# Slim robot vacuum with mop

**Who and why**
- For flats with hard floors and thin carpets, where dust gathers under beds and sofas.
- One unattended run vacuums and wet-wipes the floor.

**Size**
- Height at most 90 mm; rigid body at most 360 mm across.
- Dry mass at most 3.2 kg.

**Cleaning**
- Sealed suction at least 2,500 Pa, with quieter steps below.
- Sweeps dirt from at least 40 mm beyond the body's edge.
- Holds at least 250 ml of dust and 200 ml of water.
- Emptying, filling and removing wound hair need no tools.

**Driving**
- At least 0.25 m/s; crosses door sills up to 18 mm.
- Stops before stairs and turns away when it touches furniture.
- Survives a 20 kg child standing on it (200 N, anywhere on the top).

**Power**
- Rating: 14.4 V, 35 W.
- 1.2 h of everyday cleaning on a charge; recharged within 8 h.
- Uses our existing dock: 19 V, 0.6 A, two contacts 74 mm apart, 38 kHz infrared beacon.

**Environment and standards**
- Indoors, 5 to 35 °C, with dust, hair and clean water.
- IEC 60335-2-2 for the appliance, IEC 62133 for the battery.

**Business**
- 100,000 a year.
- Factory cost at most €55, for a shop price near €180.
- Processes and suppliers are open.

**Design reasoning**

## What the brief asks of the machine

With full tanks the robot weighs about 3.1 kg, or 30 N. Three cases size it:

- **Running.** I allow 8.5 N of drag from carpet and wet cloth, so each 33 mm wheel needs 4.25 × 0.033 = 0.14 N m.
- **An 18 mm sill.** With half the weight on a wheel, the lever about the sill's edge is √(33² − 15²) = 29.4 mm: 15.2 × 0.0294 = 0.45 N m.
- **A child on the top.** At worst, 200 N stands over one wheel.

Heights below are measured from the top cover; the floor is at 78 mm.

## Fitting everything under the sofa

| Choice | Taken | Alternative, and why it loses |
|---|---|---|
| Finding the way | wheel encoders, infrared eyes, bumper | A laser turret 15 mm high makes 93 mm, over the limit, and adds cost |
| Fan | ahead of the roller, joined to the filter by a flat duct | Inside the dust box it takes about 67 ml and leaves 238 ml |
| Roller motor | above the roller, parallel to it | In line, 151 mm of head and 38 mm of motor exceed the 182 mm between the wheel wells |
| Wheels | on sprung arms | Fixed wheels lift off when the belly, 9 mm up, lies on a sill |
| Dust and water | one rear box, water round the dust | Two boxes need two latches and double walls |

The body is 320 mm across. The duct's passage is only 7 mm high, and its lower wall clears the drawn-in cleaning head by 2.5 mm.

## Wheels that follow the body over a sill

Each arm pivots 48 mm ahead of its axle and swings 33°, which lets the wheel drop 48 × sin 33° = 26 mm. The motor lies on the pivot axis, so it turns with the arm but hardly moves. The spring, of 0.34 N/mm, is stretched by 38 mm and pulls with about 12.9 N on a 28 mm horn, giving 12.9 × 28/48 = 7.5 N at the tyre. The robot's weight overcomes this and draws the arms in.

Drawn in, the arm's round boss rests in a 12 × 2 mm saddle. The child's 200 N presses it with 200/24 = 8.3 MPa. Ribs under the deck lead that load into the wheel carriers.

The same 200 N stands 6.25 mm beyond the wheel's bearing and bends the axle's hexagon, which has a section modulus of 22.5 mm³: 200 × 6.25/22.5 = 56 MPa. Moist PA6 yields at about 45 MPa, so the axle is of steel, which bears over 200 MPa, and its PA6 gear is moulded round it. An M3 screw holds the wheel on.

## Four kinds of drive

| Drive | Needed | Motor and gearing | Available |
|---|---|---|---|
| Wheel | 0.14 N m at 87 rpm; 0.45 on a sill | 4 W, 60.4 to 1 | about 0.35 N m continuous, 0.6 peak |
| Roller | 0.045 N m at 1,200 rpm | 8 W, 6.9 to 1 | about 0.05 N m |
| Side brush | 0.03 N m at 145 rpm | 1.2 W, 44.6 to 1 | about 0.07 N m |
| Fan | 0.0066 N m at 24,500 rpm | brushless blower | 3,000 Pa |

Brushed motors serve the cost aim; only the fan's speed calls for a brushless one. Wheels and side brushes share three gears, so each robot uses four of each. Acetal and nylon alternate along these trains. A 688 ball bearing carries each wheel, and one stands at each end of the roller.

## A head that rides on the floor

The head pivots 41 mm ahead of the roller and can sink 5 mm there. It lands on skids, with the bristles about 0.4 mm into the floor's plane. A thin bellows joins it to a fixed port. I estimate that its fold takes 0.7 N of the 1.2 N with which the head sinks, so it needs very soft rubber.

The guard comes off by two latches, and the roller then tilts out. Two side brushes reach 46 mm beyond the rim.

## Air and water in one box

Air passes the dust chamber, a foam and a pleated filter, the duct and the fan, and leaves through louvres in the left wall. Foam seals take up the play between box and body. The duct's 4 mm ring is squeezed to 2.8 mm, or 30 %.

The dust room is 68.5 × 126 × 44.3 mm less 72 ml for the filter tray: about 310 ml, or 305 ml after ribs and corners. A small pump feeds four outlets through a channel that forks twice, so the way to each is equally long. The 4 mm cloth has 3 mm of room, so the robot's weight presses it down.

## Materials and processes at 100,000 a year

This volume pays for steel moulds, and moulding forms bosses, latches and seats without further work.

| Pieces | Material | Process | What it asks of the shape |
|---|---|---|---|
| Shells, cases, ducts, box, wheel hubs, guard, mop holder | ABS | injection moulding | 0.6° draft on most walls; slides for bay and louvres |
| Top panel, windows | PC | injection moulding | hidden gates |
| Gears, levers, bolt, caster, side brush hubs, small bearing parts | acetal, PA6 | injection moulding | gates away from thrust faces |
| Tyres, scraper, bellows | TPE | injection moulding; tyres over their hubs | parting between tread rows |
| Fill plug | silicone | compression moulding | solid, open shape |
| Roller core | ABS | moulding, then tufting | 124 holes, clear of the guard's wires |
| Seals, foam filters, cloth | foam, felt | die cutting | flat outlines |
| Inlet flap | EPDM | die cutting | flat outline |
| Charging pads | brass, nickel-plated | stamping | tab folded over inside |
| Caster stem | steel, zinc-plated | cold heading | rolled ring groove |
| Wheel axles | steel, zinc-plated | cold heading | a hexagon for the hub and one for the gear; bearing seat, bore and thread cut afterwards |
| Springs, guard wires | steel | coiling, bending | simple bends |
| Main board | FR4 | four-layer board | parts on one side |

ABS also suits the ultrasonic welds of box and ducts. Motors, blower, pump, battery pack, pleated filter, sensors, bearings, pins and screws are bought.

## Power and leads

Four 18650 cells in series give 14.4 V and 2.6 Ah, or 37.4 Wh. The pack has its own protection board and thermistor. The charger feeds the pack with 0.5 A.

One board lies flat in the front half with sockets round its edge. Leads to the arms and the head hang in free loops, because those parts move. The pump gets its current through spring contacts, so the box pulls out without a plug. Tank, pump and outlets are all on the box, so no hose crosses the joint.

## Building and servicing

1. Fit charging pads, drop sensors and side brush drives to the chassis.
2. Add the cleaning head, wheel modules, fan and ducts.
3. Fit bumper levers, board and leads.
4. Slide in the box, close the top shell from below, and fit the bumper.
5. From outside, add battery, caster, roller, guard, side brushes and mop.

The fifth group therefore comes out again with the robot shut. Caster, brushes, roller and mop need no tool; the battery hatch has two screws.

## Check against the brief

| Target | Verdict |
|---|---|
| Height 90 mm, width 360 mm | met: 78 and 320 mm |
| Mass 3.2 kg | met: 2.86 kg dry |
| Suction 2,500 Pa | missed with all drives at rated load: the blower is rated at 3,000 Pa, but slowed from 22 W to the 35 − 18.4 = 16.6 W that the other drives leave, it gives at most 3,000 × (16.6/22)^(2/3) = 2,490 Pa, before pump, board and motor losses take their share, so a blower that gives 2,500 Pa on less power has to be found; to be tested with the inlet sealed and the wheels at rest, whose 8 W or more then go to the fan; a quieter step is set at 10 W, its noise still to be measured |
| Sweeping reach 40 mm | met: 46 mm |
| Dust 250 ml | met: about 305 ml |
| Water 200 ml | to be tested by filling; estimate 255 ml |
| Cleaning without tools | met at box, roller and side brushes; not shown at the caster, which pulls out by hand but whose roller turns on a pressed-in pin, so a roller that snaps out has to be worked out; missed at the wheels, which are screwed on and only have a collar to keep hair out |
| Speed 0.25 m/s | met: 0.30 m/s |
| Sill 18 mm | missed with the present tread; torque suffices, but grip does not: met squarely, the edge asks for 29.4/15 = 1.96, about twice what smooth rubber gives, so the depth and shape of tread blocks that hook onto it have to be worked out and tried |
| Stairs, furniture | to be tested; three drop sensors, five eyes and a sprung bumper |
| 200 N on the top | to be tested |
| 14.4 V, 35 W | met by the controller's limit: the other drives' 18.4 W leave at most 16.6 W for fan, pump and board, where the drives alone could draw more than 40.4 W |
| 1.2 h | to be tested; average draw must stay below 37.4/1.2 = 31 W, and on the everyday fan step the drives take at least 10 + 18.4 = 28.4 W at rated load, which leaves at most 2.6 W for pump and board; the 18.4 W is shaft power, so the brushed motors' losses have to be added, at the loads of everyday cleaning |
| Charge in 8 h | to be tested; 2.6/0.5 = 5.2 h plus the final taper |
| Dock | contact spacing met at 74 mm; docking to be tested |
| Vacuuming and wiping in one run | open on thin carpets: the model has nothing that senses them or lifts the wet cloth, and both have to be worked out, as a lift must know when to act |
| 5 to 35 °C, dust, hair, water | to be tested |
| Standards | to be tested |
| €55 | not costed; served by brushed motors, shared gears, moulded plastics and no laser |

These weak spots remain:

- At top suction the fan draws 22 W. With every other drive at its rated load, the total would be at least 22 + 2 × 4 + 8 + 2 × 1.2 = 40.4 W, past the 35 W allowed, and the charge would not last 1.2 h. The controller therefore slows the fan to keep the total within 35 W, and everyday cleaning runs on a fan step of 10 W. Both cost suction: the everyday step gives at most 3,000 × (10/22)^(2/3) = 1,770 Pa. The miss at the top step stays open until a thriftier blower is chosen.
- The duct narrows to 44 × 7 = 308 mm², about half the dirt port's area, which costs airflow.
- Play between box and port can halve the squeeze of the seals.
- The tufted core is cheap only on a dedicated tufting machine.

The model that follows still has the present tread, blower, caster pin and screwed wheels, and nothing for carpets. Its release waits until a tread has climbed the sill, a thriftier blower is chosen, and caster and carpets are solved. Hair behind the wheels is a question for you: may it need a tool, or is a wider body, with room to pull the wheels off by hand, worth its cost?

design.py (build123d, millimetres) builds the pieces and their assembly, and ends with product, the parts list, where each made piece names the folder of its shop programs. Its other words: bodies: what moves as one, the first standing still; joins: how the copies of a body hold; joints: a tree, each at 0 in the pose drawn; stops: copies that meet at the end of a range; couples: gears, screws, belts and cables; followers: pushed along until they touch; springs: their two ends; cables: drawn only; order: each copy with the way it comes from, and how far; show: about six seconds of the product at work; slings: cloth or cord fast to two bodies; limbs: a latch, tab or flap that bends as part of its piece; yearly: how many are made in a year; spec: the ratings, loads, sizes and flows of such a product; drives: what moves each axis. Part 1 of 5:

FILE: design.py
"""Robot vacuum and mop, lying on its back: the top cover is at z = 0, the running surface at z = HEIGHT, +x is forward and -y its left."""

from functools import cache
from math import acos, asin, atan2, cos, degrees, hypot, radians, sin, sqrt, tan

from build123d import *


def polar(r, angle, at=(0, 0)):
    return at[0] + r * cos(radians(angle)), at[1] + r * sin(radians(angle))


def heading(a, b):
    return degrees(atan2(b[1] - a[1], b[0] - a[0]))


def apex(a, from_a, b, from_b, way):
    """The point at the given distances from a and b, left (1) or right (-1) of the line from a to b."""
    d = hypot(b[0] - a[0], b[1] - a[1])
    return polar(from_a, heading(a, b) + way * degrees(acos((from_a**2 + d * d - from_b**2) / (2 * from_a * d))), a)


def both(*points):
    """Points on the robot's right, and their twins on its left."""
    return [(x, side * y) for x, y in points for side in SIDES]


SIDES = (1, -1)  # right, left
DRAFT, LEAN = 0.6, 4  # of walls; of edges along which the halves of a mould shut on each other
WALL, CASE_WALL = 3, 1.8  # shells and gear cases
PRESS, END_PLAY, BARB = 0.08, 0.15, 0.6  # on a pressed diameter; at each end of a gear; how far a latch catches

# Body
RADIUS, SHELL_R, HEIGHT = 160, 159, 78
BELLY_Z, FLAT_R, CONE_SLOPE = 69, 118, 0.27
RAMP_X, RAMP_ANGLE = 94, 11
SHOULDER_R, SEAM_Z, SPLIT_X, SPLIT_ANGLE = 18, 54.5, -10.5, 33
PANEL_R, PANEL_T, DECK_Z = 135, 3, 6.1
NOSE_R, LEDGE_R, LEDGE_Z, LEDGE_T = 140, 147.3, 53.5, 2
TOP_SCREWS = both((114, 60), (-16, 147), (-84, 122)) + [(5, 80), (9, 12)]
TOP_JOINT_Z, WELL_D = 31, 6.6  # depth
LOUVRE_W, LOUVRE_Z, SHORT_LOUVRE_Z = 1.3, [35 + 3.8 * k for k in range(5)], [19 + 3.3 * k for k in range(4)]
LOUVRE_X, SHORT_LOUVRE_X, LOUVRE_TIES = (-92, -21), -46, (107.5, 117)
SIDE_WINDOW_X, SIDE_WINDOW_Z, SIDE_WINDOW_H = (-91.5, -50.5), 24, 11
PANE_T, PANE_LEDGE = 1.6, 1.2  # each dark window is stepped, and lies on a ledge all round
BEACON_R, BEACON_ANGLE, BEACON_Z, BEACON_EAR, BEACON_W = 150, 112, 15.5, 6.5, 6  # a receiver for the dock's beacon behind each side window
KEY_AT, KEY_D, KEY_TRAVEL, PLUNGER_D, PLUNGER_H = (70, 0), 16, 0.5, 3.5, 9.5  # on a 6 x 6 tactile switch
LABEL, WEDGE = (12, 39, -62, 0), (-43, 3, -93.5, -85, 1.9)  # two shallow recesses; the second deepens toward the tail

# Thread-forming screws: pilot, clearance hole, boss
PILOT_22, CLEAR_22, BOSS_22 = 1.75, 2.5, 4.6
PILOT_29, CLEAR_29, BOSS_29 = 2.3, 3.2, 5.8

# Bumper
BUMPER_X, BUMPER_TRAVEL, BUMPER_WALL, BUMPER_LIP_R = -2, 4, 2.8, 147
BUMPER_Z, BUMPER_FRONT_Z, BUMPER_STEP, BUMPER_NOTCH = 55.4, 51, 67, (11, 2, 3)
WINDOW_Z, WINDOW_H, WINDOW_X = 33, 13, 12
RETAINER_R, RETAINER_T = 145, 2.2
RETAINER_SCREWS = both(*(polar(154.2, a) for a in (17.2, 57.8, 84.4)))
RETAINER_SEAT_Z, RETAINER_FOOT_Z = 56.6, 53.2
GUIDE_PEG, GUIDE_PEG_D, BUMPER_RIBS = (31.5, 145.3), 4, (35.5, 76.5)
LEVER_AT, LEVER_ANGLE, LEVER_Z, LEVER_T, LEVER_TIP_R = (126, 28), 60, 46.5, 4, 3
LEVER_SPRING_AT, LEVER_SPRING_L, VANE_R, VANE_ANGLE, BARRIER_Z, BARRIER_EAR = 17, 14, 18, 95, 58.5, 9
EYE_ANGLES, EYE_Z, EYE_W = (0, 29, -29, 61, -61), 33, 9
CLIFF_R, CLIFF_ANGLES, CLIFF_W, CLIFF_L, CLIFF_FLOOR_Z, CLIFF_TOP_Z = 143, (0, 68.3, -68.3), 7, 24, 53, 61
CLIFF_WAY, CLIFF_CATCH_Z, CLIFF_BARB = (4.8, 15), 50, 0.4  # the way for a drop sensor's plug, whose ends its legs catch

# Battery, charging pads, caster, speaker
HATCH, HATCH_T, HATCH_SCREWS, HATCH_SEAT_Z = (9, RAMP_X, 7, 79), 2, [(23, 75), (86, 61)], 66.9
HATCH_GATE_Y = 50
TONGUES_X, TONGUE_W, TONGUE_L, TONGUE_T = (30, 74), 10, 3, 1.5  # on the edge that has no screws
POCKET, POCKET_Z, PACK = (19, 89, 11, 53), 27.6, (68, 38, 38)  # four 18650 cells, two by two
PLUG_BAY, PLUG_AT, PLUG_Z, PLUG_H, PLUG_PITCH = (33, 74, 50, 62.5), (53.5, 59), 45.4, 15, 2.5  # a finger fits at each end of the pack's plug
PLUG_BODY, SOCKET_H, SOCKET_EAR, PLUG_FLOOR_T = (15.6, 6.2), 9, 11.5, 2.6
PAD_X, PAD_Y, PAD_L, PAD_W, PAD_T, PAD_TAB, PAD_LEG, PAD_RELIEF = 108, 37, 19, 21, 0.46, 4.8, 8.2, (0.8, 1.5)  # one tab is a 4.8 x 0.5 push-on blade
PAD_SEAT, TERMINAL_L = 0.3, 6
CASTER_AT, CASTER_RECESS_D, CASTER_FLOOR_Z, CASTER_SOCKET_Z = (113, 0), 44, 50, (34, 46)
CASTER_R, CASTER_W, CASTER_TRAIL, FORK_R, FORK_TOP_Z, FORK_FLOOR_Z = 10.5, 18, 6, 20.3, 72, 55
FORK_DOME_R, FORK_SKIRT_R, FORK_SKIRT_Z = 18, 20, 61
STEM_D, STEM_HEAD_D, STEM_HEAD_H, STEM_GROOVE_D, STEM_GROOVE_W = 4, 6.4, 1.2, 3.2, 0.9
SPEAKER_AT, SPEAKER_D, SPEAKER_Z = (-63, 113), 28, 59

# Gears, as (module, teeth, profile shift)
MOTOR_PINION, FIRST_WHEEL = (0.5, 10, 0.4), (0.5, 45, -0.4)  # the pinion is smaller than the motor's boss, and so passes its seat
FIRST_PINION, SECOND_WHEEL = (0.6, 12, 0.35), (0.6, 42, -0.35)
SECOND_PINION, AXLE_WHEEL, BRUSH_WHEEL = (0.8, 12, 0.35), (0.8, 46, -0.35), (0.8, 34, -0.35)
ROLLER_PINION, MIDDLE_WHEEL = (0.6, 11, 0.4), (0.6, 54, -0.4)
MIDDLE_PINION, ROLLER_WHEEL = (1, 15, 0.15), (1, 21, -0.15)
GATE_ROOM, THRUST_D = 0.5, 3.4  # over the scar of a gate; the collar within it that takes a gear's thrust
LAYER_A, LAYER_B, LAYER_C = (2.2, 4.6), (5, 8), (8.4, 12.3)  # heights over the outside of a case's floor
CASE_H, COVER_H, GEAR_PIN_D, PIN_Z, BRUSH_PIN_Z, ROLLER_PIN_Z = 12.7, 14.5, 2, 0.2, 0.6, -0.1
BEARING_D, BEARING_BORE, BEARING_W, BEARING_Z, BEARING_BOSS_D, BEARING_BOSS_Z = 16, 8, 5, -3.5, 18.6, -4.7  # bearing 688
COVER_SEAT_Z, COVER_FOOT_Z = 12.3, 10.6


def centres(a, b):
    return a[0] * (a[1] + b[1]) / 2


# Drive wheels; places on the arm are measured from its pivot, as seen from the robot's left
WHEEL_R, WHEEL_W, WHEEL_Y, RIM_R, TREAD_DEPTH, TREAD_BLOCKS = 33, 17.5, 103.25, 27.5, 1.9, 22
ARM_L, ARM_Y, ARM_SWING, ARM_NOSE_R, ARM_BOSS_R = 48, 113, 33, 14.4, 22
ARM_SPLIT_Z, ARM_T, ARM_EDGE_R, ARM_BOSS_T, ARM_BOSS_EDGE_R, ARM_WALL = 8.2, 12, 3.5, 14.9, 5, 1.6  # the round boss stands out of the arm on the cover's side
PIVOT_X, PIVOT_Z = 41, HEIGHT - WHEEL_R
AXLE = (-ARM_L, 0)
ARM_FIRST = polar(centres(MOTOR_PINION, FIRST_WHEEL), 222)
ARM_SECOND = apex(ARM_FIRST, centres(FIRST_PINION, SECOND_WHEEL), AXLE, centres(SECOND_PINION, AXLE_WHEEL), -1)
ARM_LUG, ARM_SEAT_Z = polar(ARM_BOSS_R + 2.7, 232, AXLE), 10.2
ARM_SCREWS, ARM_MOTOR_ANGLE = [(-10.5, 5.5), (7.8, 3.5), ARM_LUG], 120
ARM_STOP_X, ARM_STOP_L, ARM_STOP_T = -50.5, 12, 2  # the saddle in which the round boss lies when the wheel is drawn in
HORN, HORN_R, HORN_T, HORN_PEG_Z, SPRING_Y, SPRING_POST_X = (8, -28), 4, 4.5, 12.1, 122.5, -36
CAN_D, CAN_HOLES, WHEEL_MOTOR_L, BRUSH_MOTOR_L = 24.4, 17, 31, 18.5  # 370 and 310 size motors
SLEEVE_JOURNAL_R, STUB_D, HUB_WEB_T, HUB_SEAT_Z, AXLE_END_Z, AXLE_HEX = 13.6, 7, 2.6, -3.6, -12.5, 6
AXLE_HEAD, AXLE_HEAD_Z, AXLE_THREAD_Z = 9, 11.5, (AXLE_END_Z + 0.5, -5)  # the hexagon in the gear, and its end; the M3 thread starts short of the hub's floor, so that the screw clamps the hub
WELL = (-43, 56, 93, 128.5)
WELL_OPENING = [(-42.7, 93.3), (34.5, 93.3), (34.5, 112.4), (44, 112.4), (44, 128.3), (-27, 128.3), (-27, 114.5), (-42.7, 114.5)]
CARRIER_Z, CARRIER_WALL, CARRIER_EARS, EAR_W, GUSSET_T, GUSSET_H = 10.7, 2.9, [(-30, 135.6), (18, 135.6), (22, 85.8)], 10, 1.6, 12
DROP_SWITCH, SWITCH_W, SWITCH_HOLES, CAM_D, CAM_L = (19.2, 105), 5.8, [(-3.25, 2), (3.25, 2)], 4, 6.5  # a cam on the horn works it in the last 3 mm of the wheel's drop

# Side brushes; places in the gear case are measured from the brush's axis, on the robot's right
BRUSH_AT, DISH_Z, DISH_FLAT_R, DISH_CURVE_R, DISH_R = (88.5, 100.5), 59, 18, 16.25, 33
BRUSH_HUB_R, BRUSH_HUB_Z, BRUSH_TOP_Z, BRUSH_ARMS, BRUSH_POST, BRUSH_JOURNAL_D = 13.5, 60, 66, 3, 4.6, 7
BRUSH_BARB, BRUSH_BARB_Z, BRUSH_FINGER_T, BRUSH_FINGER_W = 0.4, 61.05, 0.8, 2.4
TUFT_ROOT, TUFT_RISE, TUFT_CLAMP_L, TUFT_W, TUFT_T, SLEEVE_END_R = (15.5, 64), 25, 10, 3.6, 2, 24.2
TUFT_CURVE = [(48, 75.6), (72, 77.6)]
BRUSH_CASE_Z, BRUSH_LOBE_R = LEDGE_Z - CASE_H, 16.2
BRUSH_SECOND = polar(centres(SECOND_PINION, BRUSH_WHEEL), -70)
BRUSH_FIRST = polar(centres(FIRST_PINION, SECOND_WHEEL), 196, BRUSH_SECOND)
BRUSH_MOTOR = polar(centres(MOTOR_PINION, FIRST_WHEEL), 100, BRUSH_FIRST)
DISH_SCREW, BRUSH_EARS, BRUSH_MOTOR_ANGLE = (-15.5, 10), [(-26.5, -31), (12, -35.5)], 10

# Cleaning head; places in its gear case are measured from the roller's axis, forward and toward the top cover
ROLLER_X, ROLLER_Z, ROLLER_R, CORE_R, CORE_Y = -21, 57, 19, 11, (-68, 69)
ROWS, ROW_SWEEP, ROW_HALF, TUFT_PITCH, TUFT_D, TUFT_DEPTH = 4, 6, 67, 3.8, 2.1, 2.8
CORE_BORE, CORE_WAIST = 12, 10.8  # the bore narrows from both ends to the middle
TUNNEL_R, HEAD_WALL, HEAD_Y, HEAD_END_T, HEAD_RIM_Z = 19.3, 2, 75.5, 4, 66.3
HEAD_PIVOT, HEAD_SWING, HEAD_ARM_Y, HEAD_PIN_D, SADDLE_Y, CAP_SCREW_X = (20, 54), 7, (68, 70.5), 5, 64.5, 7
THROAT_X, THROAT_Y, THROAT_Z, THROAT_H, END_CAP_W = -46.3, 28, 50.5, 11, 12
CUFF_L, BELLOWS_T, FOLD_H, FOLD_W, PORT_Y, PORT_T = 3, 0.7, 4.5, 4.2, 37.5, 1.8  # the bellows and the fixed port behind it
DOG, COUPLING, COUPLING_Y, CROWN_Y = 5.4, 12, (63.5, 70.3), (65.7, 67.3)  # the squares that drive the roller
HEAD_STOPS, CAP_T, HEAD_PLATE_T = [(ROLLER_X, 18), (ROLLER_X, -70)], 2, 5
HEAD_OPENING, DRIVE_WINDOW = (-57.3, 2.6, -76.3, 76.3), (-37, -6)
GUARD_X, GUARD_Z, GUARD_BEAM_Z, GUARD_CHEEK_Z, MOUTH_X, MOUTH_Y = (-56.3, 0.3), 68.5, 70.3, 72.5, (-35.5, -5), 70.5
GUARD_SCREWS = both((-43.5, 23.5), (-43.5, 65))
SCRAPER_X, SCRAPER_T, STRIP_Z, STRIP_SEAT_Z, SKID_Z, WIRE_Y, WIRE_D = -48, 1.2, (71.3, 72.8), 71.7, 74, 23.4, 0.8
WIRE_GUSSET_W, WIRE_CLINCH = (3.2, 1.4), 2.5
LATCH_X, LATCH_Y, LATCH_SLOT_W, HOOK_Y, HOOK_W = -51.5, 45, 26, 40, 10
LATCH_W, LIP_W, LATCH_Z, CATCH_Z = 16, 14.6, 54, (59.4, 62.2)
ROLLER_MOTOR_AT, ROLLER_MOTOR_D, ROLLER_MOTOR_L, ROLLER_MOTOR_HOLES = (7, 36.6), 27.7, 38, 16  # 385 size motor
MIDDLE_AT = apex((0, 0), centres(MIDDLE_PINION, ROLLER_WHEEL), ROLLER_MOTOR_AT, centres(ROLLER_PINION, MIDDLE_WHEEL), 1)
DRIVE_SCREWS, DRIVE_EARS, DRIVE_LAYERS = [(-18.5, 8), (7, 45), (-11, 36)], [(-27.5, 12), (-22.5, 28)], ((2.4, 7.6), (8.2, 12.3))

# Fan, duct and main board
FAN_AT, FAN_R, FAN_Z, FAN_LUG_Z, FAN_INLET_D = (55, -28), 32.5, 34.6, 50, 26
FAN_LUGS = [polar(39, a, FAN_AT) for a in (345, 137, 263)]
FAN_MOUTH_X, FAN_MOUTH_Y, FAN_MOUTH_Z = 22.5, (-57.5, -36.5), (36.3, 49)
DUCT_X, DUCT_Z, DUCT_WALL, DUCT_MOUTH_Y, DUCT_R = -60.2, (24, 31), 2.2, (-50, 10), 22
DUCT_EARS = [(-59.3, -62.3), (13, 1.5), (80, -57)]
THROAT_SEAL_T, THROAT_SEAL_W, DUCT_SEAL_T, DUCT_SEAL_W, EXHAUST_SEAL_T, EXHAUST_SEAL_W = 5, 5, 4, 4, 3, 3
EXHAUST_X, EXHAUST_Y, EXHAUST_GAP_X = (0.2, 20.4), (-76.5, -90.3), (-60, -46.4)  # its three runs: across behind the fan, back beside the head, out behind the left wheel
EXHAUST_Z, EXHAUST_SEAM_Z, EXHAUST_LOW_Z, EXHAUST_WALL = (20.2, 53.2), 35.1, 46.8, 1.8
VENT_ANGLE, VENT_END, VENT_R, VENT_W, SILENCER_R, SILENCER_T = -114, -99.5, (139, 155.2), 38, 140.2, 6
EXHAUST_EARS = [(25.5, -76.5), (-69, -103.5)]
BOARD, BOARD_NOSE, BOARD_Z, BOARD_T = (17, 116, -68, 68), (100, 50), 14, 1.6
POCKET_POSTS, DUCT_POSTS, TOWER_POST = [(36, 30), (83, 46)], [(32, -42), (69, -28)], (101, 0)
SIDE_SOCKETS = {"wheel": 29, "drop sensor": 50, "side eye": 62, "brush": 77}  # along each side of the board
REAR_SOCKETS = {"right switch": 55, "battery": 42, "roller": 24, "speaker": -3, "right beacon": -14, "left beacon": -25, "pump": -45, "left switch": -55}
FRONT_SOCKETS = {"right eye": 39, "right barrier": 26, "drop sensor": 13, "eye": 0, "dock": -13, "left barrier": -26, "left eye": -39}
FAN_SOCKET, SOCKET_Z = 91, 11.5

# Dust and water box
BOX_X, BOX_Y, BOX_FLARE, BOX_R, BOX_WALL, BOX_GAP = -63, 93, ((-88, 93), (-104, 126)), 158.6, 2, 0.6
BOX_TOP_Z, BOX_SEAM_Z, BOX_STEP_Z, BOX_STEP = 19.5, 27, 61, 4.6
BAY_ROOF_Z = (16.2, 19.2)
DUST_X, DUST_Y, PARTITION, INLET_Z = -133.5, 63, 1.6, (THROAT_Z - 5, THROAT_Z + 5)
LID_T, LID_SEAT_Z, LID_HINGE, LID_PIN_D, LID_TONGUE = 1.8, 22.7, (-139, 22.4), 2.6, 30
LID_CATCH, LID_CATCH_W, LID_CATCH_Z = (-78, DUST_Y - 2.3), 10, 32.5
TRAY_X, TRAY_Y, TRAY_Z, TRAY_WALL, HEPA_T, FOAM_T = -99.5, 52, 43.5, 1.5, 8, 3
OUTLET_Y, TRAY_GAP, FLAP_Z, FLAP_T = (-43, 10), 1.4, (40.5, 56.8), 0.5
BUTTON_W, BUTTON_Z, BUTTON_FRAME, BUTTON_PROUD, BUTTON_SUNK = 28, (21.7, 37.3), 1.6, 0.3, 0.7  # its face lies a little behind its frame
BUTTON_X, BUTTON_BACK_X, BUTTON_TRAVEL, BUTTON_SPRING = -144.5, -155.6, 3, (-149.5, 55)
BOLT_X, BOLT_W, BOLT_T, BOLT_TIP_Z, BOLT_RAMP_Z, BOLT_FOOT_Z = (-152, -148.3), 24, 1.8, 16.8, 29, 40  # the button draws it out of the top shell over a 45 degree ramp
PUMP_AT, PUMP_Z, PUMP_H, PUMP_PORTS, PUMP_ROOM_X, STRAINER, FILL_AT, FILL_D = (-75, -77), 66, 33, 7, -85, (-93, -77), (-97, 84), 14
CONTACT_Y, CONTACT_W, CONTACT_H = -77, 12, 8
DRIP_CENTRE, DRIP_R, DRIP_END, DRIP_FORK, DRIP_PITCH, CHANNEL_W, DRIP_PLATE_T = (-30, 0), 80, 56, 32, 4, 2, 2.6
HOLDER_Z, HOLDER_T, HOLDER_PEGS, CLIP_ANGLE, CLIP_W, SKIRT_ANGLE, SKIRT_END_X = 75, 2.5, both((-76, 46)), 158, 20, 121, -88
PEG_D, PEG_Z, MAGNET_D, MAGNET_T, BEAD_Z, BEAD_H = 8.6, 67, 6, 3, 64, 1.6
CLOTH_T = 4  # 1 mm more than the room under the holder, so that the robot's weight presses it on the floor
MOP_X, MOP_Y, MOP_R, MOP_NOTCH, MOP_TAIL = -47, 136, 157.6, (-60.5, 73, 83), (-144, 34, 46)
TAIL_ROLLER, TAIL_ROLLER_D, TAIL_ROLLER_W = (-151, 74), 7.4, 4
TAPES, TAPE_L, TAPE_W, TAPE_T = both((-75, 108)) + [(-128, 0), (-80, 0)], 44, 16, 0.8


# Sketches

SIDE = Plane.XZ  # x and z as they are; extrudes toward -y
END = Plane.YZ  # y and z as they are; extrudes toward +x


def upward(wire):
    face = Face(wire)
    return face if face.normal_at().Z > 0 else -face


def outline(*corners):
    """A polygon through (x, y) or (x, y, corner radius)."""
    face = upward(Wire.make_polygon([c[:2] for c in corners]))
    for x, y, r in (c for c in corners if len(c) == 3 and c[2]):
        face = face.fillet_2d(r, [face.vertices().sort_by_distance((x, y, 0))[0]])
    return face


def oblong(x0, x1, y0, y1, r=0, grow=0):
    x0, x1, y0, y1 = min(x0, x1) - grow, max(x0, x1) + grow, min(y0, y1) - grow, max(y0, y1) + grow
    return outline((x0, y0, r), (x1, y0, r), (x1, y1, r), (x0, y1, r))


def around(at, length, width, r=0):
    return oblong(at[0] - length / 2, at[0] + length / 2, at[1] - width / 2, at[1] + width / 2, r)


def disc(d, at=(0, 0)):
    return Pos(*at) * Face(Wire.make_circle(d / 2))


def discs(d, places):
    return [disc(d, at) for at in places]


def path(*steps):
    """A closed outline: a point is reached by a line, a pair (through, to) by an arc."""
    edges, here = [], steps[0]
    for step in (*steps[1:], steps[0]):
        arc = isinstance(step[0], tuple)
        to = step[1] if arc else step
        if hypot(to[0] - here[0], to[1] - here[1]) > 1e-6:
            edges.append(Edge.make_three_point_arc(here, step[0], to) if arc else Edge.make_line(here, to))
        here = to
    return upward(Wire(edges))


def belt(*circles, grow=0):
    """The outline that a belt makes counter-clockwise round circles (x, y, r); a negative r is a hollow."""
    circles = [(x, y, r + grow) for x, y, r in circles]
    normals = [heading(a, b) - degrees(acos((a[2] - b[2]) / hypot(b[0] - a[0], b[1] - a[1]))) for a, b in zip(circles, circles[1:] + circles[:1])]
    steps = []
    for k, (x, y, r) in enumerate(circles):
        turn = (normals[k] - normals[k - 1]) % 360 - 360 * (r < 0)
        steps += [polar(r, normals[k - 1], (x, y)), (polar(r, normals[k - 1] + turn / 2, (x, y)), polar(r, normals[k], (x, y)))]
    return path(*steps)


def slot(a, b, width):
    return belt((*a, width / 2), (*b, width / 2))


def sector(r0, r1, a0, a1, at=(0, 0)):
    mid = (a0 + a1) / 2
    return path(polar(r0, a0, at), polar(r1, a0, at), (polar(r1, mid, at), polar(r1, a1, at)), polar(r0, a1, at), (polar(r0, mid, at), polar(r0, a0, at)))


def hexagon(across):
    return outline(*(polar(across / sqrt(3), 60 * k) for k in range(6)))


def softened(face, radius):
    """With its sharp outward corners rounded."""
    wire = face.outer_wire()
    probes = lambda v: sum(face.is_inside((*polar(0.3, a, (v.X, v.Y)), 0)) for a in range(1, 360, 10))
    return face.fillet_2d(radius, [v for v in wire.vertices() if probes(v) < 16])


def flatted(d):
    """A motor's shaft with its flat."""
    return disc(d) & oblong(-d, 0.35 * d, -d, d)


def flipped(sketch):
    return upward(sketch.mirror(Plane.XZ).face().outer_wire()) - [upward(w) for w in sketch.mirror(Plane.XZ).face().inner_wires()]


def paired(*sketches):
    """Sketches on the robot's right, and their mirror images."""
    return [s for sketch in sketches for face in sketch.faces() for s in (face, flipped(face))]


def turned_by(angle, shape):
    return Rot(0, 0, angle) * shape


def teeth(gear):
    """Involute teeth of 20 degrees, with a backlash of 0.16 module to the pair; one tooth points along +x."""
    module, count, shift = gear
    pitch, pressure = module * count / 2, radians(20)
    base, root, tip = pitch * cos(pressure), pitch - module * (1.25 - shift), pitch + module * (0.95 + shift)
    involute = lambda a: tan(a) - a
    half = lambda r: degrees((radians(90) + 2 * shift * tan(pressure) - 0.08) / count + involute(pressure) - involute(acos(base / r)))
    low = max(base, root)
    mid, steps = (low + tip) / 2, []
    for a in (360 * k / count for k in range(count)):
        steps += [polar(root, a - half(low)), polar(low, a - half(low)), (polar(mid, a - half(mid)), polar(tip, a - half(tip))),
                  polar(tip, a + half(tip)), (polar(mid, a + half(mid)), polar(low, a + half(low))), polar(root, a + half(low))]
    return path(*steps)


def root_d(gear):
    return gear[0] * (gear[1] - 2.5 + 2 * gear[2])


# Features: each adds to, or cuts from, the part that is being built


def rounded(solid, z, radius):
    """With its edges at the height z rounded."""
    return solid.fillet(radius, solid.edges().filter_by_position(Axis.Z, z - 0.01, z + 0.01))


def prisms(sketches, z0, z1, draft=0, on=Plane.XY, radius=0):
    """Extrusions from z0 to z1 that narrow by the draft on their way, and end in a rounded edge if there is a radius."""
    out = []
    for face in (f for s in (sketches if isinstance(sketches, list) else [sketches]) for f in s.faces()):
        solid = Solid.extrude(Pos(0, 0, z0) * face, (0, 0, z1 - z0))
        if draft:
            sides = [f for f in solid.faces() if abs(f.normal_at().Z) < 0.5]
            solid = solid.draft(sides, Plane((0, 0, z0), z_dir=(0, 0, 1 if z1 > z0 else -1)), draft)
        out.append(on.location * (rounded(solid, z1, radius) if radius else solid))
    return out


def lathed(profile, at=(0, 0), on=Plane.XY):
    """A profile of (radius, height), revolved."""
    return on.location * Pos(*at) * Solid.revolve(Plane.XZ.location * profile, 360, Axis.Z)


def clipped(solids, within):
    return solids if within is None else [s for solid in solids for s in (solid & within).solids()]


def pad(sketches, z0, z1, draft=DRAFT, on=Plane.XY, within=None, radius=0):
    """Drawn at its root z0."""
    add(clipped(prisms(sketches, z0, z1, draft, on, radius), within))


def rib(sketches, tip, root, on=Plane.XY, within=None):
    """Drawn at its tip; it thickens toward its root."""
    pad(sketches, tip, root, -DRAFT, on, within)


def pocket(sketches, z0, z1, draft=DRAFT, on=Plane.XY, within=None, radius=0):
    """Drawn at its mouth z0."""
    add(clipped(prisms(sketches, z0, z1, draft, on, radius), within), mode=Mode.SUBTRACT)


def holes(d, places, z0, z1, on=Plane.XY, lead=0):
    """Plain holes from z0, with a lead-in chamfer there."""
    way = 1 if z1 > z0 else -1
    mouth = [(d / 2 + lead, z0), (d / 2, z0 + way * lead)] if lead else [(d / 2, z0)]
    add([lathed(outline((0, z0), *mouth, (d / 2, z1), (0, z1)), at, on) for at in places], mode=Mode.SUBTRACT)


def pilots(d, places, z0, z1, on=Plane.XY):
    """Drafted holes for thread-forming screws, d across where the thread grips."""
    way, r = 1 if z1 > z0 else -1, d / 2 + 0.03
    profile = outline((0, z0), (r + 0.3, z0), (r, z0 + way * 0.3), (r - abs(z1 - z0) * tan(radians(DRAFT)), z1), (0, z1))
    add([lathed(profile, at, on) for at in places], mode=Mode.SUBTRACT)


def turn(*profile, at=(0, 0), on=Plane.XY, mode=Mode.ADD):
    add(lathed(path(*profile), at, on), mode=mode)


def trim(solid):
    add(solid, mode=Mode.INTERSECT)


# The skin


def cone_z(r):
    return BELLY_Z - (r - FLAT_R) * CONE_SLOPE


def under_cone(depth):
    return lathed(outline((0, 0), (170, 0), (170, cone_z(170) - depth), (FLAT_R, BELLY_Z - depth), (0, BELLY_Z - depth)))


RAMP = Plane((RAMP_X, 0, BELLY_Z), x_dir=(cos(radians(RAMP_ANGLE)), 0, -sin(radians(RAMP_ANGLE))), z_dir=(sin(radians(RAMP_ANGLE)), 0, cos(radians(RAMP_ANGLE))))
PAD_AT = ((PAD_X - RAMP_X) / cos(radians(RAMP_ANGLE)), PAD_Y)  # on the ramp


@cache
def belly(depth):
    """All that lies more than depth inside the underside: flat, a cone round it, the ramp at the nose and the two brush dishes."""
    centre, r = (DISH_FLAT_R, DISH_Z + DISH_CURVE_R), DISH_CURVE_R + depth
    dish = path((0, DISH_Z - depth), polar(r, -90, centre), (polar(r, -45, centre), polar(r, 0, centre)), (0, centre[1]))
    return under_cone(depth).cut(*prisms(oblong(-30, 90, -170, 170), -depth, 30, on=RAMP), *(lathed(dish, at) for at in both(BRUSH_AT)))


@cache
def drum(radius, depth):
    """The top cover with its round shoulder and drafted side wall, or the room that lies depth inside it."""
    foot = radius - (SEAM_Z - SHOULDER_R) * tan(radians(DRAFT))
    centre, r, top = (foot - SHOULDER_R, SHOULDER_R), SHOULDER_R - depth, 60
    return lathed(path((0, depth), polar(r, -90, centre), (polar(r, -45, centre), polar(r, 0, centre)), (foot - depth + (top - SHOULDER_R) * tan(radians(DRAFT)), top), (0, top)))


def bay(grow, radius=175, front=0, taper=0):
    """The plan of the box; its flanks close in by the taper toward the front."""
    (x0, y0), (x1, y1) = BOX_FLARE
    lean = radians(heading(*BOX_FLARE) - 90)
    knee = (x0 + grow * (1 - sin(lean)) / cos(lean), y0 + grow)
    far = (knee[0] + 2 * (x1 - x0), knee[1] + 2 * (y1 - y0))
    half = [(BOX_X + front, BOX_Y + grow - taper), knee, far, (-190, far[1])]
    return (outline(*half, *((x, -y) for x, y in half[::-1])) & disc(2 * radius)).face()


def bay_plan(radius=175):
    return bay(BOX_GAP + 0.1, radius, BOX_GAP + 0.4, 0.3)


def bay_room():
    """The room for the box; its flanks and roof open toward the mouth."""
    roof = Plane((BOX_X, 0, BAY_ROOF_Z[1]), z_dir=(-sin(radians(DRAFT)), 0, cos(radians(DRAFT))))
    room = prisms(bay_plan(260), BAY_ROOF_Z[1] - 2, 72, -DRAFT)[0].split(roof, Keep.TOP)
    return room.fillet(1, room.faces().sort_by(Axis.Z)[0].edges())


def scar_notch(at):
    """In the edge of a seat, for the scar of the gate of what lies in it."""
    return around(at, 3, 2 * GATE_ROOM - 0.1)


def hatch_outline(grow):
    x0, x1, y0, y1 = HATCH
    plate = outline((x0 - grow, y1 + grow, 1.5), (x0 - grow, y0 + 17 - grow / 4), (x0 + 9 - grow / 2, y0 - grow), (x1 + grow, y0 - grow), (x1 + grow, y1 + grow))
    return plate - disc(2 * (DISH_R + 1.8 - grow), BRUSH_AT) - disc(CASTER_RECESS_D + 3.6 - 2 * grow, CASTER_AT)


def cliff_outline(angle, grow):
    return turned_by(angle, around((CLIFF_R, 0), CLIFF_W + 2 * grow, CLIFF_L + 2 * grow, 1.5 + grow))


def brush_case_outline(grow):
    return belt((0, 0, BRUSH_LOBE_R), (*BRUSH_MOTOR, 13.5), (*BRUSH_FIRST, 13.8), (*BRUSH_SECOND, 15.2), grow=grow)


def at_brushes(*points):
    return both(*((BRUSH_AT[0] + x, BRUSH_AT[1] + y) for x, y in points))


def at_lever(sketch):
    return Pos(*LEVER_AT) * turned_by(LEVER_ANGLE, sketch)


def at_barriers(reach):
    return both(polar(VANE_R + reach, LEVER_ANGLE + VANE_ANGLE, LEVER_AT))


def guide_window():
    """The diamond in which a peg of the bumper floats: its front faces centre it, and turn a knock on the flank into travel to the rear."""
    (x, y), half, r = GUIDE_PEG, BUMPER_TRAVEL / 2, GUIDE_PEG_D / 2 + 0.05
    return belt((x, y, r), (x - half, y + half, r), (x - BUMPER_TRAVEL, y, r), (x - half, y - half, r))


def well_wall():
    return oblong(WELL[0], WELL[1], WELL[2] + CARRIER_WALL - 2, WELL[3], 2.5 + CARRIER_WALL, CARRIER_WALL)  # thinner inboard, where the roller's drive swings past


def well_coves():
    """They round the rear and the outer wall of a well into the flat and the conical floor, where the wheel's load enters."""
    depth = WALL - 0.05
    wall = prisms(oblong(*WELL, 2.5 + CARRIER_WALL, CARRIER_WALL - 0.05), PIVOT_Z, HEIGHT + 5, -DRAFT)[0]
    beside = prisms(oblong(WELL[0] - 6, WELL[1] - 18, WELL[2], WELL[3] + 6) - oblong(*WELL, 3.5, 1), SEAM_Z, HEIGHT)[0] & belly(1.5)
    cone = outline((80, cone_z(80) - depth), (170, cone_z(170) - depth), (170, 90), (80, 90))
    coves = []
    for floor in (prisms(disc(340), BELLY_Z - depth, 90)[0], lathed(cone)):
        joined = wall + floor
        coves += (joined.fillet(CARRIER_WALL / 2, new_edges(wall, floor, combined=joined)) & beside).solids()
    return coves


def behind_split(x, radius):
    """All that lies behind the two slanted edges that leave a rim at x."""
    corner = (x, sqrt(radius**2 - x**2))
    inner = polar(24, SPLIT_ANGLE - 90, corner)
    half = [inner, corner, (x, 170), (-170, 170)]
    return outline(*half, *((u, -v) for u, v in half[::-1]))


def pivot_seats():
    """Room for the motor sleeve and the stub of each wheel arm."""
    for side in SIDES:
        holes(2 * SLEEVE_JOURNAL_R + 0.4, [(PIVOT_X, PIVOT_Z)], side * (WELL[2] - 4), side * (WELL[2] + 1), SIDE)
        holes(STUB_D + 0.3, [(PIVOT_X, PIVOT_Z)], side * (WELL[3] - 1), side * (WELL[3] + 4), SIDE)


SPRING_SEAT_Y = 2.5 + LEVER_SPRING_L  # across the bumper lever
SADDLE_Z = HEAD_PIVOT[1] - HEAD_PIN_D / 2 - 0.15
CAP_SCREWS = both((HEAD_PIVOT[0] - CAP_SCREW_X, SADDLE_Y), (HEAD_PIVOT[0] + CAP_SCREW_X, SADDLE_Y))
BOARD_BACK_Z = BOARD_Z + BOARD_T
SOCKET_SCREWS = [(PLUG_AT[0] + way * SOCKET_EAR, PLUG_AT[1]) for way in SIDES]
DUCT_BACK_Z = DUCT_Z[1] + DUCT_WALL

def make_chassis():
    inside = belly(1)
    floor_z = BELLY_Z - WALL
    with BuildPart() as chassis:
        # Floor: full round behind the bumper, set back under it, with lobes for the brushes and drop sensors
        behind = behind_split(SPLIT_X, SHELL_R)
        nose = prisms(disc(2 * NOSE_R + 0.3), LEDGE_Z - 1, 75, DRAFT)[0]
        floor = belly(0) - belly(WALL)
        add(nose & floor)
        pad((disc(2 * SHELL_R) & behind) + discs(2 * BRUSH_LOBE_R, both(BRUSH_AT)), 40, 75, 0, within=floor)
        for end in (68, CLIFF_FLOOR_Z - 1.5):
            pad([cliff_outline(a, 1.4) for a in CLIFF_ANGLES], SEAM_Z, end, within=belly(0))
        pad([cliff_outline(a, 0.6) for a in CLIFF_ANGLES], CLIFF_FLOOR_Z - 1, CLIFF_CATCH_Z)

        # Rims, and the ledge on which the bumper slides
        pad((disc(2 * SHELL_R) - disc(2 * SHELL_R - 9.6)) & behind, SEAM_Z, 60, 0, within=inside)
        rib(paired(sector(154.3, 155.6, 98, 127)), 52, 56)
        rib((Pos(-0.2, 0) * behind - Pos(-2.6, 0) * behind) & (disc(2 * 155.5) - disc(2 * NOSE_R - 2)), LEDGE_Z, 66, within=inside)
        rims = [sector(NOSE_R - 3.2, NOSE_R + 0.5, -48, 48), *paired(sector(NOSE_R - 2.2, NOSE_R + 0.5, 49, 90.5))]
        rib([rim - discs(2 * BRUSH_LOBE_R - 1.4, both(BRUSH_AT)) for rim in rims], LEDGE_Z, 66, within=inside & nose)
        ledge = [sector(NOSE_R - 1, LEDGE_R, -41, 41), *paired(sector(NOSE_R - 1, LEDGE_R, 56, 94), sector(NOSE_R, 151, 33, 39), sector(NOSE_R, 154.4, 74.8, 82.3), sector(NOSE_R, 148.8, 82, 94))]
        pad([part - Pos(-1, 0) * behind for part in ledge], LEDGE_Z, LEDGE_Z + LEDGE_T, 0)
        pocket(paired(guide_window()), 50, 57, 0)

        # Front wall, notched for the obstacle sensors and the bumper levers
        wall = lambda a0, a1: sector(NOSE_R - 2.6, NOSE_R - 0.6, a0, a1)
        rib([wall(-12.5, 12.5), *paired(wall(25.5, 36))], 8.4, LEDGE_Z + 1)
        rib(paired(wall(56.5, 64.5)), 8.4, 66, within=inside)
        pocket(paired(sector(NOSE_R - 4, NOSE_R + 1, 55.5, 65.5)), EYE_Z - 7, 5, 0)
        pocket([turned_by(a, around((NOSE_R, 0), 8, EYE_W + 0.2)) for a in EYE_ANGLES], EYE_Z + 4, 5, -DRAFT)

        # Bay for the box: side walls, a stop wall at each front corner, a roof, and a rail under each step of the box
        walls = (bay(BOX_GAP + 2.5, 154.5, BOX_GAP + 2) - bay_plan()) - oblong(-100, 0, -66, 66)
        rib(walls, BAY_ROOF_Z[0], BELLY_Z, within=inside)
        pad(bay(BOX_GAP + 0.8, 154.2, BOX_GAP + 1.2) - oblong(BOX_X - 3.5, 0, -66, 66) - oblong(-170, BOLT_X[1] + 1.3, -BOLT_W / 2 - 2, BOLT_W / 2 + 2, 2), BAY_ROOF_Z[0], BAY_ROOF_Z[1] + 1.2, 0)
        add(bay_room(), mode=Mode.SUBTRACT)
        pad([oblong(side * (BOX_Y - BOX_STEP + 1.1), side * (BOX_Y + 2), BOX_STEP_Z + 0.1, BOX_STEP_Z + 2.7) for side in SIDES], BOX_X + 2, BOX_FLARE[0][0] + 2, on=END)
        pocket(around((BOX_X + 2, CONTACT_Y), 6, CONTACT_W + 0.2), BOX_SEAM_Z + CONTACT_H, 15, -DRAFT)
        pocket(around((BOX_X + 2, CONTACT_Y), 6.4, CONTACT_W + 3.6), BAY_ROOF_Z[1] + 1.2, 15, -DRAFT)
        rib(paired(oblong(BOX_X - 0.05, BOX_X + 2, BOX_Y - 3.2, BOX_Y - 0.6)), 52, BELLY_Z, within=inside)  # the box leans on them, and so stays up on its latch

        # Grooved posts into which the dirt port slides
        groove = oblong(DUCT_X - 0.3, DUCT_X + PORT_T + 0.3, PORT_Y - 4, PORT_Y + 0.3)
        rib(paired(oblong(DUCT_X - 1.5, DUCT_X + PORT_T + 1.4, PORT_Y - 2, PORT_Y + 2) - groove), THROAT_Z - 6, floor_z + 0.5)

        # Wheel wells and the bosses for their carriers
        rib(paired(well_wall() - oblong(*WELL, 2.5)), PIVOT_Z, BELLY_Z, within=inside)
        for cove in well_coves():
            add([cove, cove.mirror(Plane.XZ)])
        ties = [around((x, y + (4 if y < WELL[2] else -4)), 1.4, 4.4) for x, y in CARRIER_EARS]
        rib(discs(BOSS_29, both(*CARRIER_EARS)) + paired(*ties), PIVOT_Z, BELLY_Z, within=inside)
        pilots(PILOT_29, both(*CARRIER_EARS), PIVOT_Z, 60.5)
        pivot_seats()

        # Battery pocket under the hatch
        with BuildPart():
            pad(hatch_outline(2.4), floor_z + 1, HATCH_SEAT_Z - 2.3, 0)
            pad(oblong(*POCKET, 5.8, 2.8), floor_z + 0.5, POCKET_Z - 2.6)
            pad(oblong(*PLUG_BAY, 5.6, 2.6), floor_z + 0.5, PLUG_Z)
            pad(discs(10, HATCH_SCREWS), floor_z, HATCH_SEAT_Z - 3.8)
            rib(discs(BOSS_22, HATCH_SCREWS), 57.5, 64)
            rib(discs(BOSS_22, POCKET_POSTS), BOARD_BACK_Z, POCKET_Z - 1)

        # Caster tower, with the socket for the stem
        with BuildPart():
            pad(disc(CASTER_RECESS_D + 4.6, CASTER_AT), BELLY_Z, CASTER_FLOOR_Z - WALL, within=inside)
            rib(oblong(POCKET[1] - 1, POCKET[1] + 5, POCKET[2] - 2.5, POCKET[2] + 3.5), CASTER_FLOOR_Z - WALL, floor_z + 0.5)
            rib(disc(8, CASTER_AT), CASTER_SOCKET_Z[0], CASTER_FLOOR_Z - 1)
            rib(disc(12.6, CASTER_AT), CASTER_SOCKET_Z[1] - 2.5, CASTER_FLOOR_Z - 1)
            rib(disc(BOSS_22 - 0.4, TOWER_POST), BOARD_BACK_Z, CASTER_FLOOR_Z - 1)

        # Lids of the side brush gear cases
        rib(paired(Pos(*BRUSH_AT) * (brush_case_outline(-0.2) - brush_case_outline(-1.6))), LEDGE_Z, BELLY_Z, within=inside)
        pad(paired(Pos(*BRUSH_AT) * brush_case_outline(-1) - disc(2 * NOSE_R - 2)), DISH_Z - WALL, DISH_Z - 1, 0)
        rib(discs(11, both(BRUSH_AT)) + discs(5, at_brushes(BRUSH_FIRST, BRUSH_SECOND)) + discs(BOSS_29, at_brushes(*BRUSH_EARS)) + discs(WELL_D + 2.6, at_brushes(DISH_SCREW)), LEDGE_Z, BELLY_Z, within=inside)
        pocket([disc(5.4, at) - disc(THRUST_D, at) for at in at_brushes(BRUSH_FIRST, BRUSH_SECOND)], LEDGE_Z, LEDGE_Z + GATE_ROOM, 0)
        holes(BRUSH_JOURNAL_D + 0.25, both(BRUSH_AT), LEDGE_Z, 62, lead=0.4)
        holes(GEAR_PIN_D + 0.05, at_brushes(BRUSH_FIRST, BRUSH_SECOND), LEDGE_Z, LEDGE_Z + 2.1, lead=0.3)
        pilots(PILOT_29, at_brushes(*BRUSH_EARS), LEDGE_Z, 63)
        pocket(discs(WELL_D, at_brushes(DISH_SCREW)), 62, LEDGE_Z + 2)
        holes(CLEAR_29, at_brushes(DISH_SCREW), 50, 60)

        # Saddles of the cleaning head
        saddles = paired(around((HEAD_PIVOT[0], SADDLE_Y + 0.8), 2 * CAP_SCREW_X, 3))
        rib(saddles + discs(BOSS_22, CAP_SCREWS), SADDLE_Z, floor_z + 0.5)
        for side in SIDES:
            pocket(slot(HEAD_PIVOT, (HEAD_PIVOT[0], 40), HEAD_PIN_D + 0.3), side * (SADDLE_Y - 3), side * (SADDLE_Y + 3), 0, SIDE)
        pilots(PILOT_22, CAP_SCREWS, SADDLE_Z, 64)

        # Posts for fan, duct, bumper levers and their springs and light barriers; the speaker's ring
        with BuildPart():
            rib(discs(6, FAN_LUGS), FAN_LUG_Z + 4.5, floor_z + 0.5)
            rib(discs(4, FAN_LUGS), FAN_LUG_Z - 2.5, FAN_LUG_Z + 5)
            pilots(PILOT_22, FAN_LUGS, FAN_LUG_Z - 2.5, 65)
            rib(around((DUCT_EARS[0][0] - 1.2, DUCT_EARS[0][1] - 3), 1.2, 3.6), DUCT_BACK_Z, BELLY_Z, within=inside)  # ties the post to the bay's wall
            for ears, z in ((DUCT_EARS, DUCT_BACK_Z), (EXHAUST_EARS, EXHAUST_SEAM_Z)):
                rib(discs(BOSS_22 - 0.4, ears), z, BELLY_Z, within=inside)
                pilots(PILOT_22, ears, z, z + 16)
            rib(discs(6, both(LEVER_AT)), LEVER_Z + LEVER_T / 2 + 0.15, BELLY_Z, within=inside)
            rib(discs(4.2, both(LEVER_AT)), LEVER_Z - LEVER_T / 2 - 0.15, LEVER_Z + 3)
            pilots(PILOT_22, both(LEVER_AT), LEVER_Z - LEVER_T / 2 - 0.15, 59)
            cradle = around((LEVER_SPRING_AT, SPRING_SEAT_Y - 1.2), 8.6, 5.6) - around((LEVER_SPRING_AT, SPRING_SEAT_Y - 3), 5.6, 6)
            rib(paired(at_lever(cradle)), LEVER_Z - 3.5, BELLY_Z, within=inside)
            rib(paired(at_lever(around((LEVER_SPRING_AT, SPRING_SEAT_Y - 1.5), 1.5, 4))), LEVER_Z + 2.6, BELLY_Z, within=inside)
            rib(paired(at_lever(turned_by(VANE_ANGLE, around((VANE_R, 0), 2 * BARRIER_EAR + 3, 2.6)))) + discs(BOSS_22, at_barriers(BARRIER_EAR)), BARRIER_Z, BELLY_Z, within=inside)
            pilots(PILOT_22, at_barriers(BARRIER_EAR), BARRIER_Z, BARRIER_Z + 6)
            pad(discs(2.3, at_barriers(-BARRIER_EAR)), BARRIER_Z, BARRIER_Z - 2.5)
            rib(disc(SPEAKER_D + 3.2, SPEAKER_AT) - disc(SPEAKER_D + 0.2, SPEAKER_AT), SPEAKER_Z - 3, BELLY_Z, within=inside)
            rib(disc(SPEAKER_D + 1, SPEAKER_AT) - disc(SPEAKER_D - 2.4, SPEAKER_AT), SPEAKER_Z, BELLY_Z, within=inside)

        # Stiffening ribs
        rib(oblong(4.8, 7, -31, 60), DUCT_BACK_Z + 3, floor_z + 0.5)
        ribs = [oblong(5, 6.8, -60, -30), oblong(5, 18, 30, 31.7), oblong(5, 18, 45, 46.7), oblong(5, 21, -29, -27.3), oblong(60, 90, -3.7, -2), oblong(92, 112, 59.2, 60.9), oblong(92, 112, -60.9, -59.2), oblong(70, 92.5, -60.9, -59.2)]
        ribs += [oblong(x, x + 1.7, -91.5, -74) for x in (8, 57)] + [oblong(8, 58, -75.7, -74), oblong(92.5, 94.2, -60, -24), oblong(88, 100, -25, -23.3)]
        ribs += paired(oblong(-34, -32.3, 136, 151), oblong(-60, -58.3, 130.5, 141), oblong(-17, -15.3, 130, 143.5))
        ribs += [sector(FAN_R + 1.7, FAN_R + 3.4, a0, a1, FAN_AT) for a0, a1 in ((-55, 55), (120, 235))] + [Pos(*FAN_AT) * turned_by(a, oblong(18, FAN_R + 2, -0.85, 0.85)) for a in (-45, 0, 45, 135, 180, 225)]
        rib(ribs, 57, BELLY_Z, within=inside)

        # Screw wells for the top shell
        rib(discs(WELL_D + 2.4, TOP_SCREWS), TOP_JOINT_Z, BELLY_Z, within=inside)
        pocket(discs(WELL_D + 0.3, TOP_SCREWS), 70, TOP_JOINT_Z + 2.2)
        holes(CLEAR_29, TOP_SCREWS, TOP_JOINT_Z, 50, lead=0.3)

        # Openings and recesses in the underside, cut together
        x0, x1, y0, y1, depth = WEDGE
        pad(oblong(x0 - 2, x1, y0 + 2, y1 + 2), floor_z + 1, floor_z - 1, 0)
        with BuildPart(mode=Mode.SUBTRACT):
            pad(paired(outline(*WELL_OPENING)), 72, 57, 0, within=belly(-1) - belly(WALL + 0.6))
            pad(oblong(*HEAD_OPENING, 1.5), 72, floor_z - 1, 0)
            pad(oblong(BOX_X - 1, HEAD_OPENING[0] + 1, -THROAT_Y - 6.5, THROAT_Y + 6.5), floor_z - 1, floor_z + 1.2, 0)
            pad(oblong(*DRIVE_WINDOW, HEAD_Y, WELL[2] + 1), 72, floor_z - 0.2, 0)
            pad(hatch_outline(0.3) + turned_by(90, scar_notch((HATCH_GATE_Y, -HATCH[0]))), 70, HATCH_SEAT_Z, 0)
            pad(oblong(*POCKET, 3), HATCH_SEAT_Z + 1, POCKET_Z, radius=0.8)
            for x in TONGUES_X:  # each tongue of the hatch lies in a notch, and under a lip that is cored from inside
                pad(oblong(x - TONGUE_W / 2 - 0.3, x + TONGUE_W / 2 + 0.3, HATCH[2] - 0.3, POCKET[2] + 1), BELLY_Z - 1, BELLY_Z - HATCH_T - TONGUE_T - 0.1, 0)
                pad(oblong(x - TONGUE_W / 2 - 0.3, x + TONGUE_W / 2 + 0.3, HATCH[2] - TONGUE_L - 1, HATCH[2] - 0.29), HATCH_SEAT_Z - 2.5, BELLY_Z - HATCH_T + 0.05, 0)
            pad(discs(7.4, HATCH_SCREWS), BELLY_Z, HATCH_SEAT_Z - 1.7, 0)
            pad(oblong(*PLUG_BAY, 3), HATCH_SEAT_Z + 1, PLUG_Z + PLUG_FLOOR_T, radius=1.2)
            pad(disc(CASTER_RECESS_D, CASTER_AT), 70, CASTER_FLOOR_Z, radius=1.5)
            pad(disc(8.4, CASTER_AT), CASTER_FLOOR_Z, CASTER_SOCKET_Z[1])
            pad([cliff_outline(a, 0.1) for a in CLIFF_ANGLES], 66, CLIFF_FLOOR_Z)
            pad([turned_by(a, around((CLIFF_R, 0), *CLIFF_WAY, 0.4)) for a in CLIFF_ANGLES], CLIFF_FLOOR_Z, CLIFF_CATCH_Z, 0)
            pad([turned_by(a, around((CLIFF_R - 1, (1 if a > 0 else -1) * CLIFF_L / 2), 2.6, 6)) for a in CLIFF_ANGLES], 66, CLIFF_TOP_Z - 2.5)  # to pry a sensor out
            pad(oblong(*LABEL, 1), 70, BELLY_Z - 0.3, 0)
            pad(outline((x0, BELLY_Z - depth), (x1, BELLY_Z), (x1, 72), (x0, 72)), -y0, -y1, 0, SIDE)
            pad(paired(around(PAD_AT, PAD_L + 5, PAD_W + 5, 2)), 1, -PAD_SEAT, 0, RAMP)
            pad(paired(around((PAD_AT[0] + 25, PAD_Y), 50, PAD_W + 2)), 1, -0.15, 0, RAMP)  # a lane for each of the dock's contacts
            pad([around((PAD_X, side * PAD_Y + end * (PAD_W - PAD_T) / 2), PAD_TAB + 1.8, 1.3) for side in SIDES for end in SIDES], 70, 61, 0)

        # The battery socket's seat, and the last holes
        pilots(PILOT_22, HATCH_SCREWS, HATCH_SEAT_Z - 1.7, 58.8)
        pad([slot(at, (at[0], PLUG_BAY[3] - 0.5), BOSS_22) for at in SOCKET_SCREWS], PLUG_Z + 1, PLUG_Z + 7)
        pilots(PILOT_22, SOCKET_SCREWS, PLUG_Z, PLUG_Z + 5.6)
        pocket(around(PLUG_AT, PLUG_BODY[0] + 0.3, PLUG_BODY[1] + 0.3, 0.6), PLUG_Z - 1, PLUG_Z + PLUG_FLOOR_T + 1.2, 0)
        pilots(PILOT_22, POCKET_POSTS, BOARD_BACK_Z, BOARD_BACK_Z + 9.5)
        pilots(PILOT_22, [TOWER_POST], BOARD_BACK_Z, BOARD_BACK_Z + 16)
        holes(STEM_D + 0.2, [CASTER_AT], *CASTER_SOCKET_Z[::-1], lead=0.4)
        holes(2, [SPEAKER_AT] + [polar(6, 60 * k, SPEAKER_AT) for k in range(6)], 72, 60)
    return chassis.part


def side_window_outline(grow):
    x0, x1 = SIDE_WINDOW_X
    return slot((x0 + SIDE_WINDOW_H / 2, SIDE_WINDOW_Z), (x1 - SIDE_WINDOW_H / 2, SIDE_WINDOW_Z), SIDE_WINDOW_H + 2 * grow)


def at_beacons(across):
    return both(polar(across, BEACON_ANGLE + 90, polar(BEACON_R, BEACON_ANGLE)))


def make_top_shell():
    skin, room = drum(SHELL_R, 0), drum(SHELL_R, WALL)
    with BuildPart() as shell:
        # Deck, shoulder and side walls; the bumper takes the front half of the rim, and the box the tail
        pad(disc(340), -1, SEAM_Z - 0.1, 0, within=skin - room)
        pocket(oblong(SPLIT_X, 170, -170, 170) - disc(2 * (BUMPER_LIP_R - BUMPER_TRAVEL - 0.5)), -1, 60, -DRAFT)
        pocket(bay(BOX_GAP), BOX_TOP_Z - 0.3, 60, -DRAFT)
        pad(disc(2 * PANEL_R + 5), 1, DECK_Z, 0)
        pad(sector(NOSE_R, NOSE_R + 2.4, -94.5, 94.5), 1, 22)  # it laps the chassis' front wall behind the bumper
        pocket([sector(NOSE_R - 1, NOSE_R + 4, a - 5, a + 5) for a in (0, 66.5, -66.5)], 23, 7.5)

        # Pillars, and ribs behind the bay's roof
        rib(discs(BOSS_29, TOP_SCREWS), TOP_JOINT_Z, 1, within=drum(SHELL_R, 1))
        rib([turned_by(heading((0, 0), at), oblong(hypot(*at), 170, -0.75, 0.75)) for at in TOP_SCREWS if hypot(*at) > PANEL_R], TOP_JOINT_Z - 3, 1, within=drum(SHELL_R, 1))
        grid = paired(*(oblong(-160, BOX_X - 4, y, y + 1.6) for y in (15, 45, 75))) + [oblong(x, x + 1.6, -170, 170) for x in (BOX_X - 5.6, -100, -130)]
        rib(grid, BAY_ROOF_Z[0] - 0.2, 1, within=drum(SHELL_R, 1))
        rib(paired(*(oblong(BOX_X - 4, 90, y, y + 1.6) for y in (72, 86))) + [oblong(x, x + 1.6, -72, 30) for x in (-20, 5)], DECK_Z + 2.2, 1, within=prisms(disc(280) - oblong(-55, 2, 32, 92), 0, 9)[0])
        rib([oblong(x, x + 1.6, -72, 30) for x in (-56, -45)], DUCT_Z[0] - DUCT_WALL - 2.3, DECK_Z - 1)
        rib([disc(7, at) - disc(4, at) for at in HEAD_STOPS], ROLLER_Z - TUNNEL_R - HEAD_WALL, DECK_Z - 1)  # the cleaning head, pushed in, stands on them
        rib(paired(*(oblong(x, x + 1.8, WELL[2] - 1, WELL[3] - 4) for x in (-36, PIVOT_X + ARM_STOP_X - ARM_STOP_T, 15, PIVOT_X))), CARRIER_Z - CARRIER_WALL - 0.1, DECK_Z - 1)  # a load on the top goes straight into the wheel carriers
        rib([turned_by(a, oblong(NOSE_R - 2.7, NOSE_R + 1.5, -0.9, 0.9)) for a in EYE_ANGLES], EYE_Z - 4.1, 1)  # these keep the obstacle sensors and the bay's contacts in their notches
        rib(around((BOX_X + 2, CONTACT_Y), 1.8, 6), BOX_SEAM_Z - 0.1, DECK_Z - 1)
        rib([oblong(-170, BOLT_X[0] - 0.3, y - 0.8, y + 0.8) for y in (-8, 0, 8)], BOX_TOP_Z - 0.3, 1, within=drum(SHELL_R, 1))  # the box's bolt catches behind them
        rib(discs(BOSS_22, at_beacons(BEACON_EAR)) + discs(3.6, at_beacons(-BEACON_EAR)), BEACON_Z, 1, within=drum(SHELL_R, 1))  # each beacon receiver stands on a peg and a screw
        pad(discs(2.3, at_beacons(-BEACON_EAR)), BEACON_Z, BEACON_Z + 2.5)
        pilots(PILOT_22, at_beacons(BEACON_EAR), BEACON_Z, BEACON_Z - 6.5)
        rib(disc(KEY_D + 8, KEY_AT) - disc(KEY_D + 5, KEY_AT), DECK_Z + 2.5, 1)
        pocket(disc(2 * PANEL_R + 0.4), -1, PANEL_T + 0.1, 0)
        pocket(disc(8), PANEL_T, PANEL_T + GATE_ROOM, 0)  # for the scar of the panel's gate
        pilots(PILOT_29, TOP_SCREWS, TOP_JOINT_Z, DECK_Z + 1.5)
        holes(KEY_D + 0.6, [KEY_AT], 0, DECK_Z)
        pocket(oblong(-26, -4, 34, 91, 3), DECK_Z + 1, DECK_Z - 0.7, 0)  # room for the roller's motor

        # Exhaust louvres and a window in each side wall
        louvres = [oblong(x, LOUVRE_X[1], z - LOUVRE_W / 2, z + LOUVRE_W / 2) for x, rows in ((LOUVRE_X[0], LOUVRE_Z), (SHORT_LOUVRE_X, SHORT_LOUVRE_Z)) for z in rows]
        for side in SIDES:
            pocket(louvres + [side_window_outline(0.1 - PANE_LEDGE)], side * 170, side * 120, 0, SIDE, within=drum(SHELL_R + 2, 0) - room)
            pocket(side_window_outline(0.1) + scar_notch((sum(SIDE_WINDOW_X) / 2, SIDE_WINDOW_Z + SIDE_WINDOW_H / 2)), side * 170, side * 120, 0, SIDE, within=drum(SHELL_R + 2, 0) - drum(SHELL_R, PANE_T + 0.1))
        backs = [turned_by(side * a, oblong(SHELL_R - WALL - 2, SHELL_R - 2, -0.7, 0.7)) for a in LOUVRE_TIES for side in SIDES]
        rib(backs, 51.5, 12, within=room)  # they tie the bars together
    return shell.part


def make_top_panel():
    with BuildPart() as panel:
        Cylinder(PANEL_R, PANEL_T, align=(Align.CENTER, Align.CENTER, Align.MIN))
        chamfer(panel.edges().sort_by(Axis.Z)[0], 0.5)
        holes(KEY_D + 0.6, [KEY_AT], 0, PANEL_T, lead=0.4)
    return panel.part


def make_power_key():
    with BuildPart() as key:  # its flange keeps it under the deck
        r, flange = KEY_D / 2, (DECK_Z + 0.2, DECK_Z + 1.3)
        turn((0, 0.3), (r - 0.6, 0.3), (r - 0.1, 0.8), (r, flange[0]), (r + 1.3, flange[0]), (r + 1.3, flange[1]), (r - 1.4, flange[1]), (r - 1.5, 2.2), (3.1, 2.2), (3, 8.5), (0, 8.5))
        holes(PLUNGER_D - 0.05, [(0, 0)], 8.5, BOARD_Z - PLUNGER_H, lead=0.4)
        holes(2.4, [(0, 0)], 8.5, 2.2)
    return key.part


def side_window(side):
    with BuildPart() as window:
        pad(side_window_outline(0), -side * 170, -side * 120, 0, SIDE, within=drum(SHELL_R, 0.1) - drum(SHELL_R, PANE_T + 0.08))
        pad(side_window_outline(-PANE_LEDGE), -side * 170, -side * 120, 0, SIDE, within=drum(SHELL_R, 1) - drum(SHELL_R, WALL - 0.05))
    return window.part
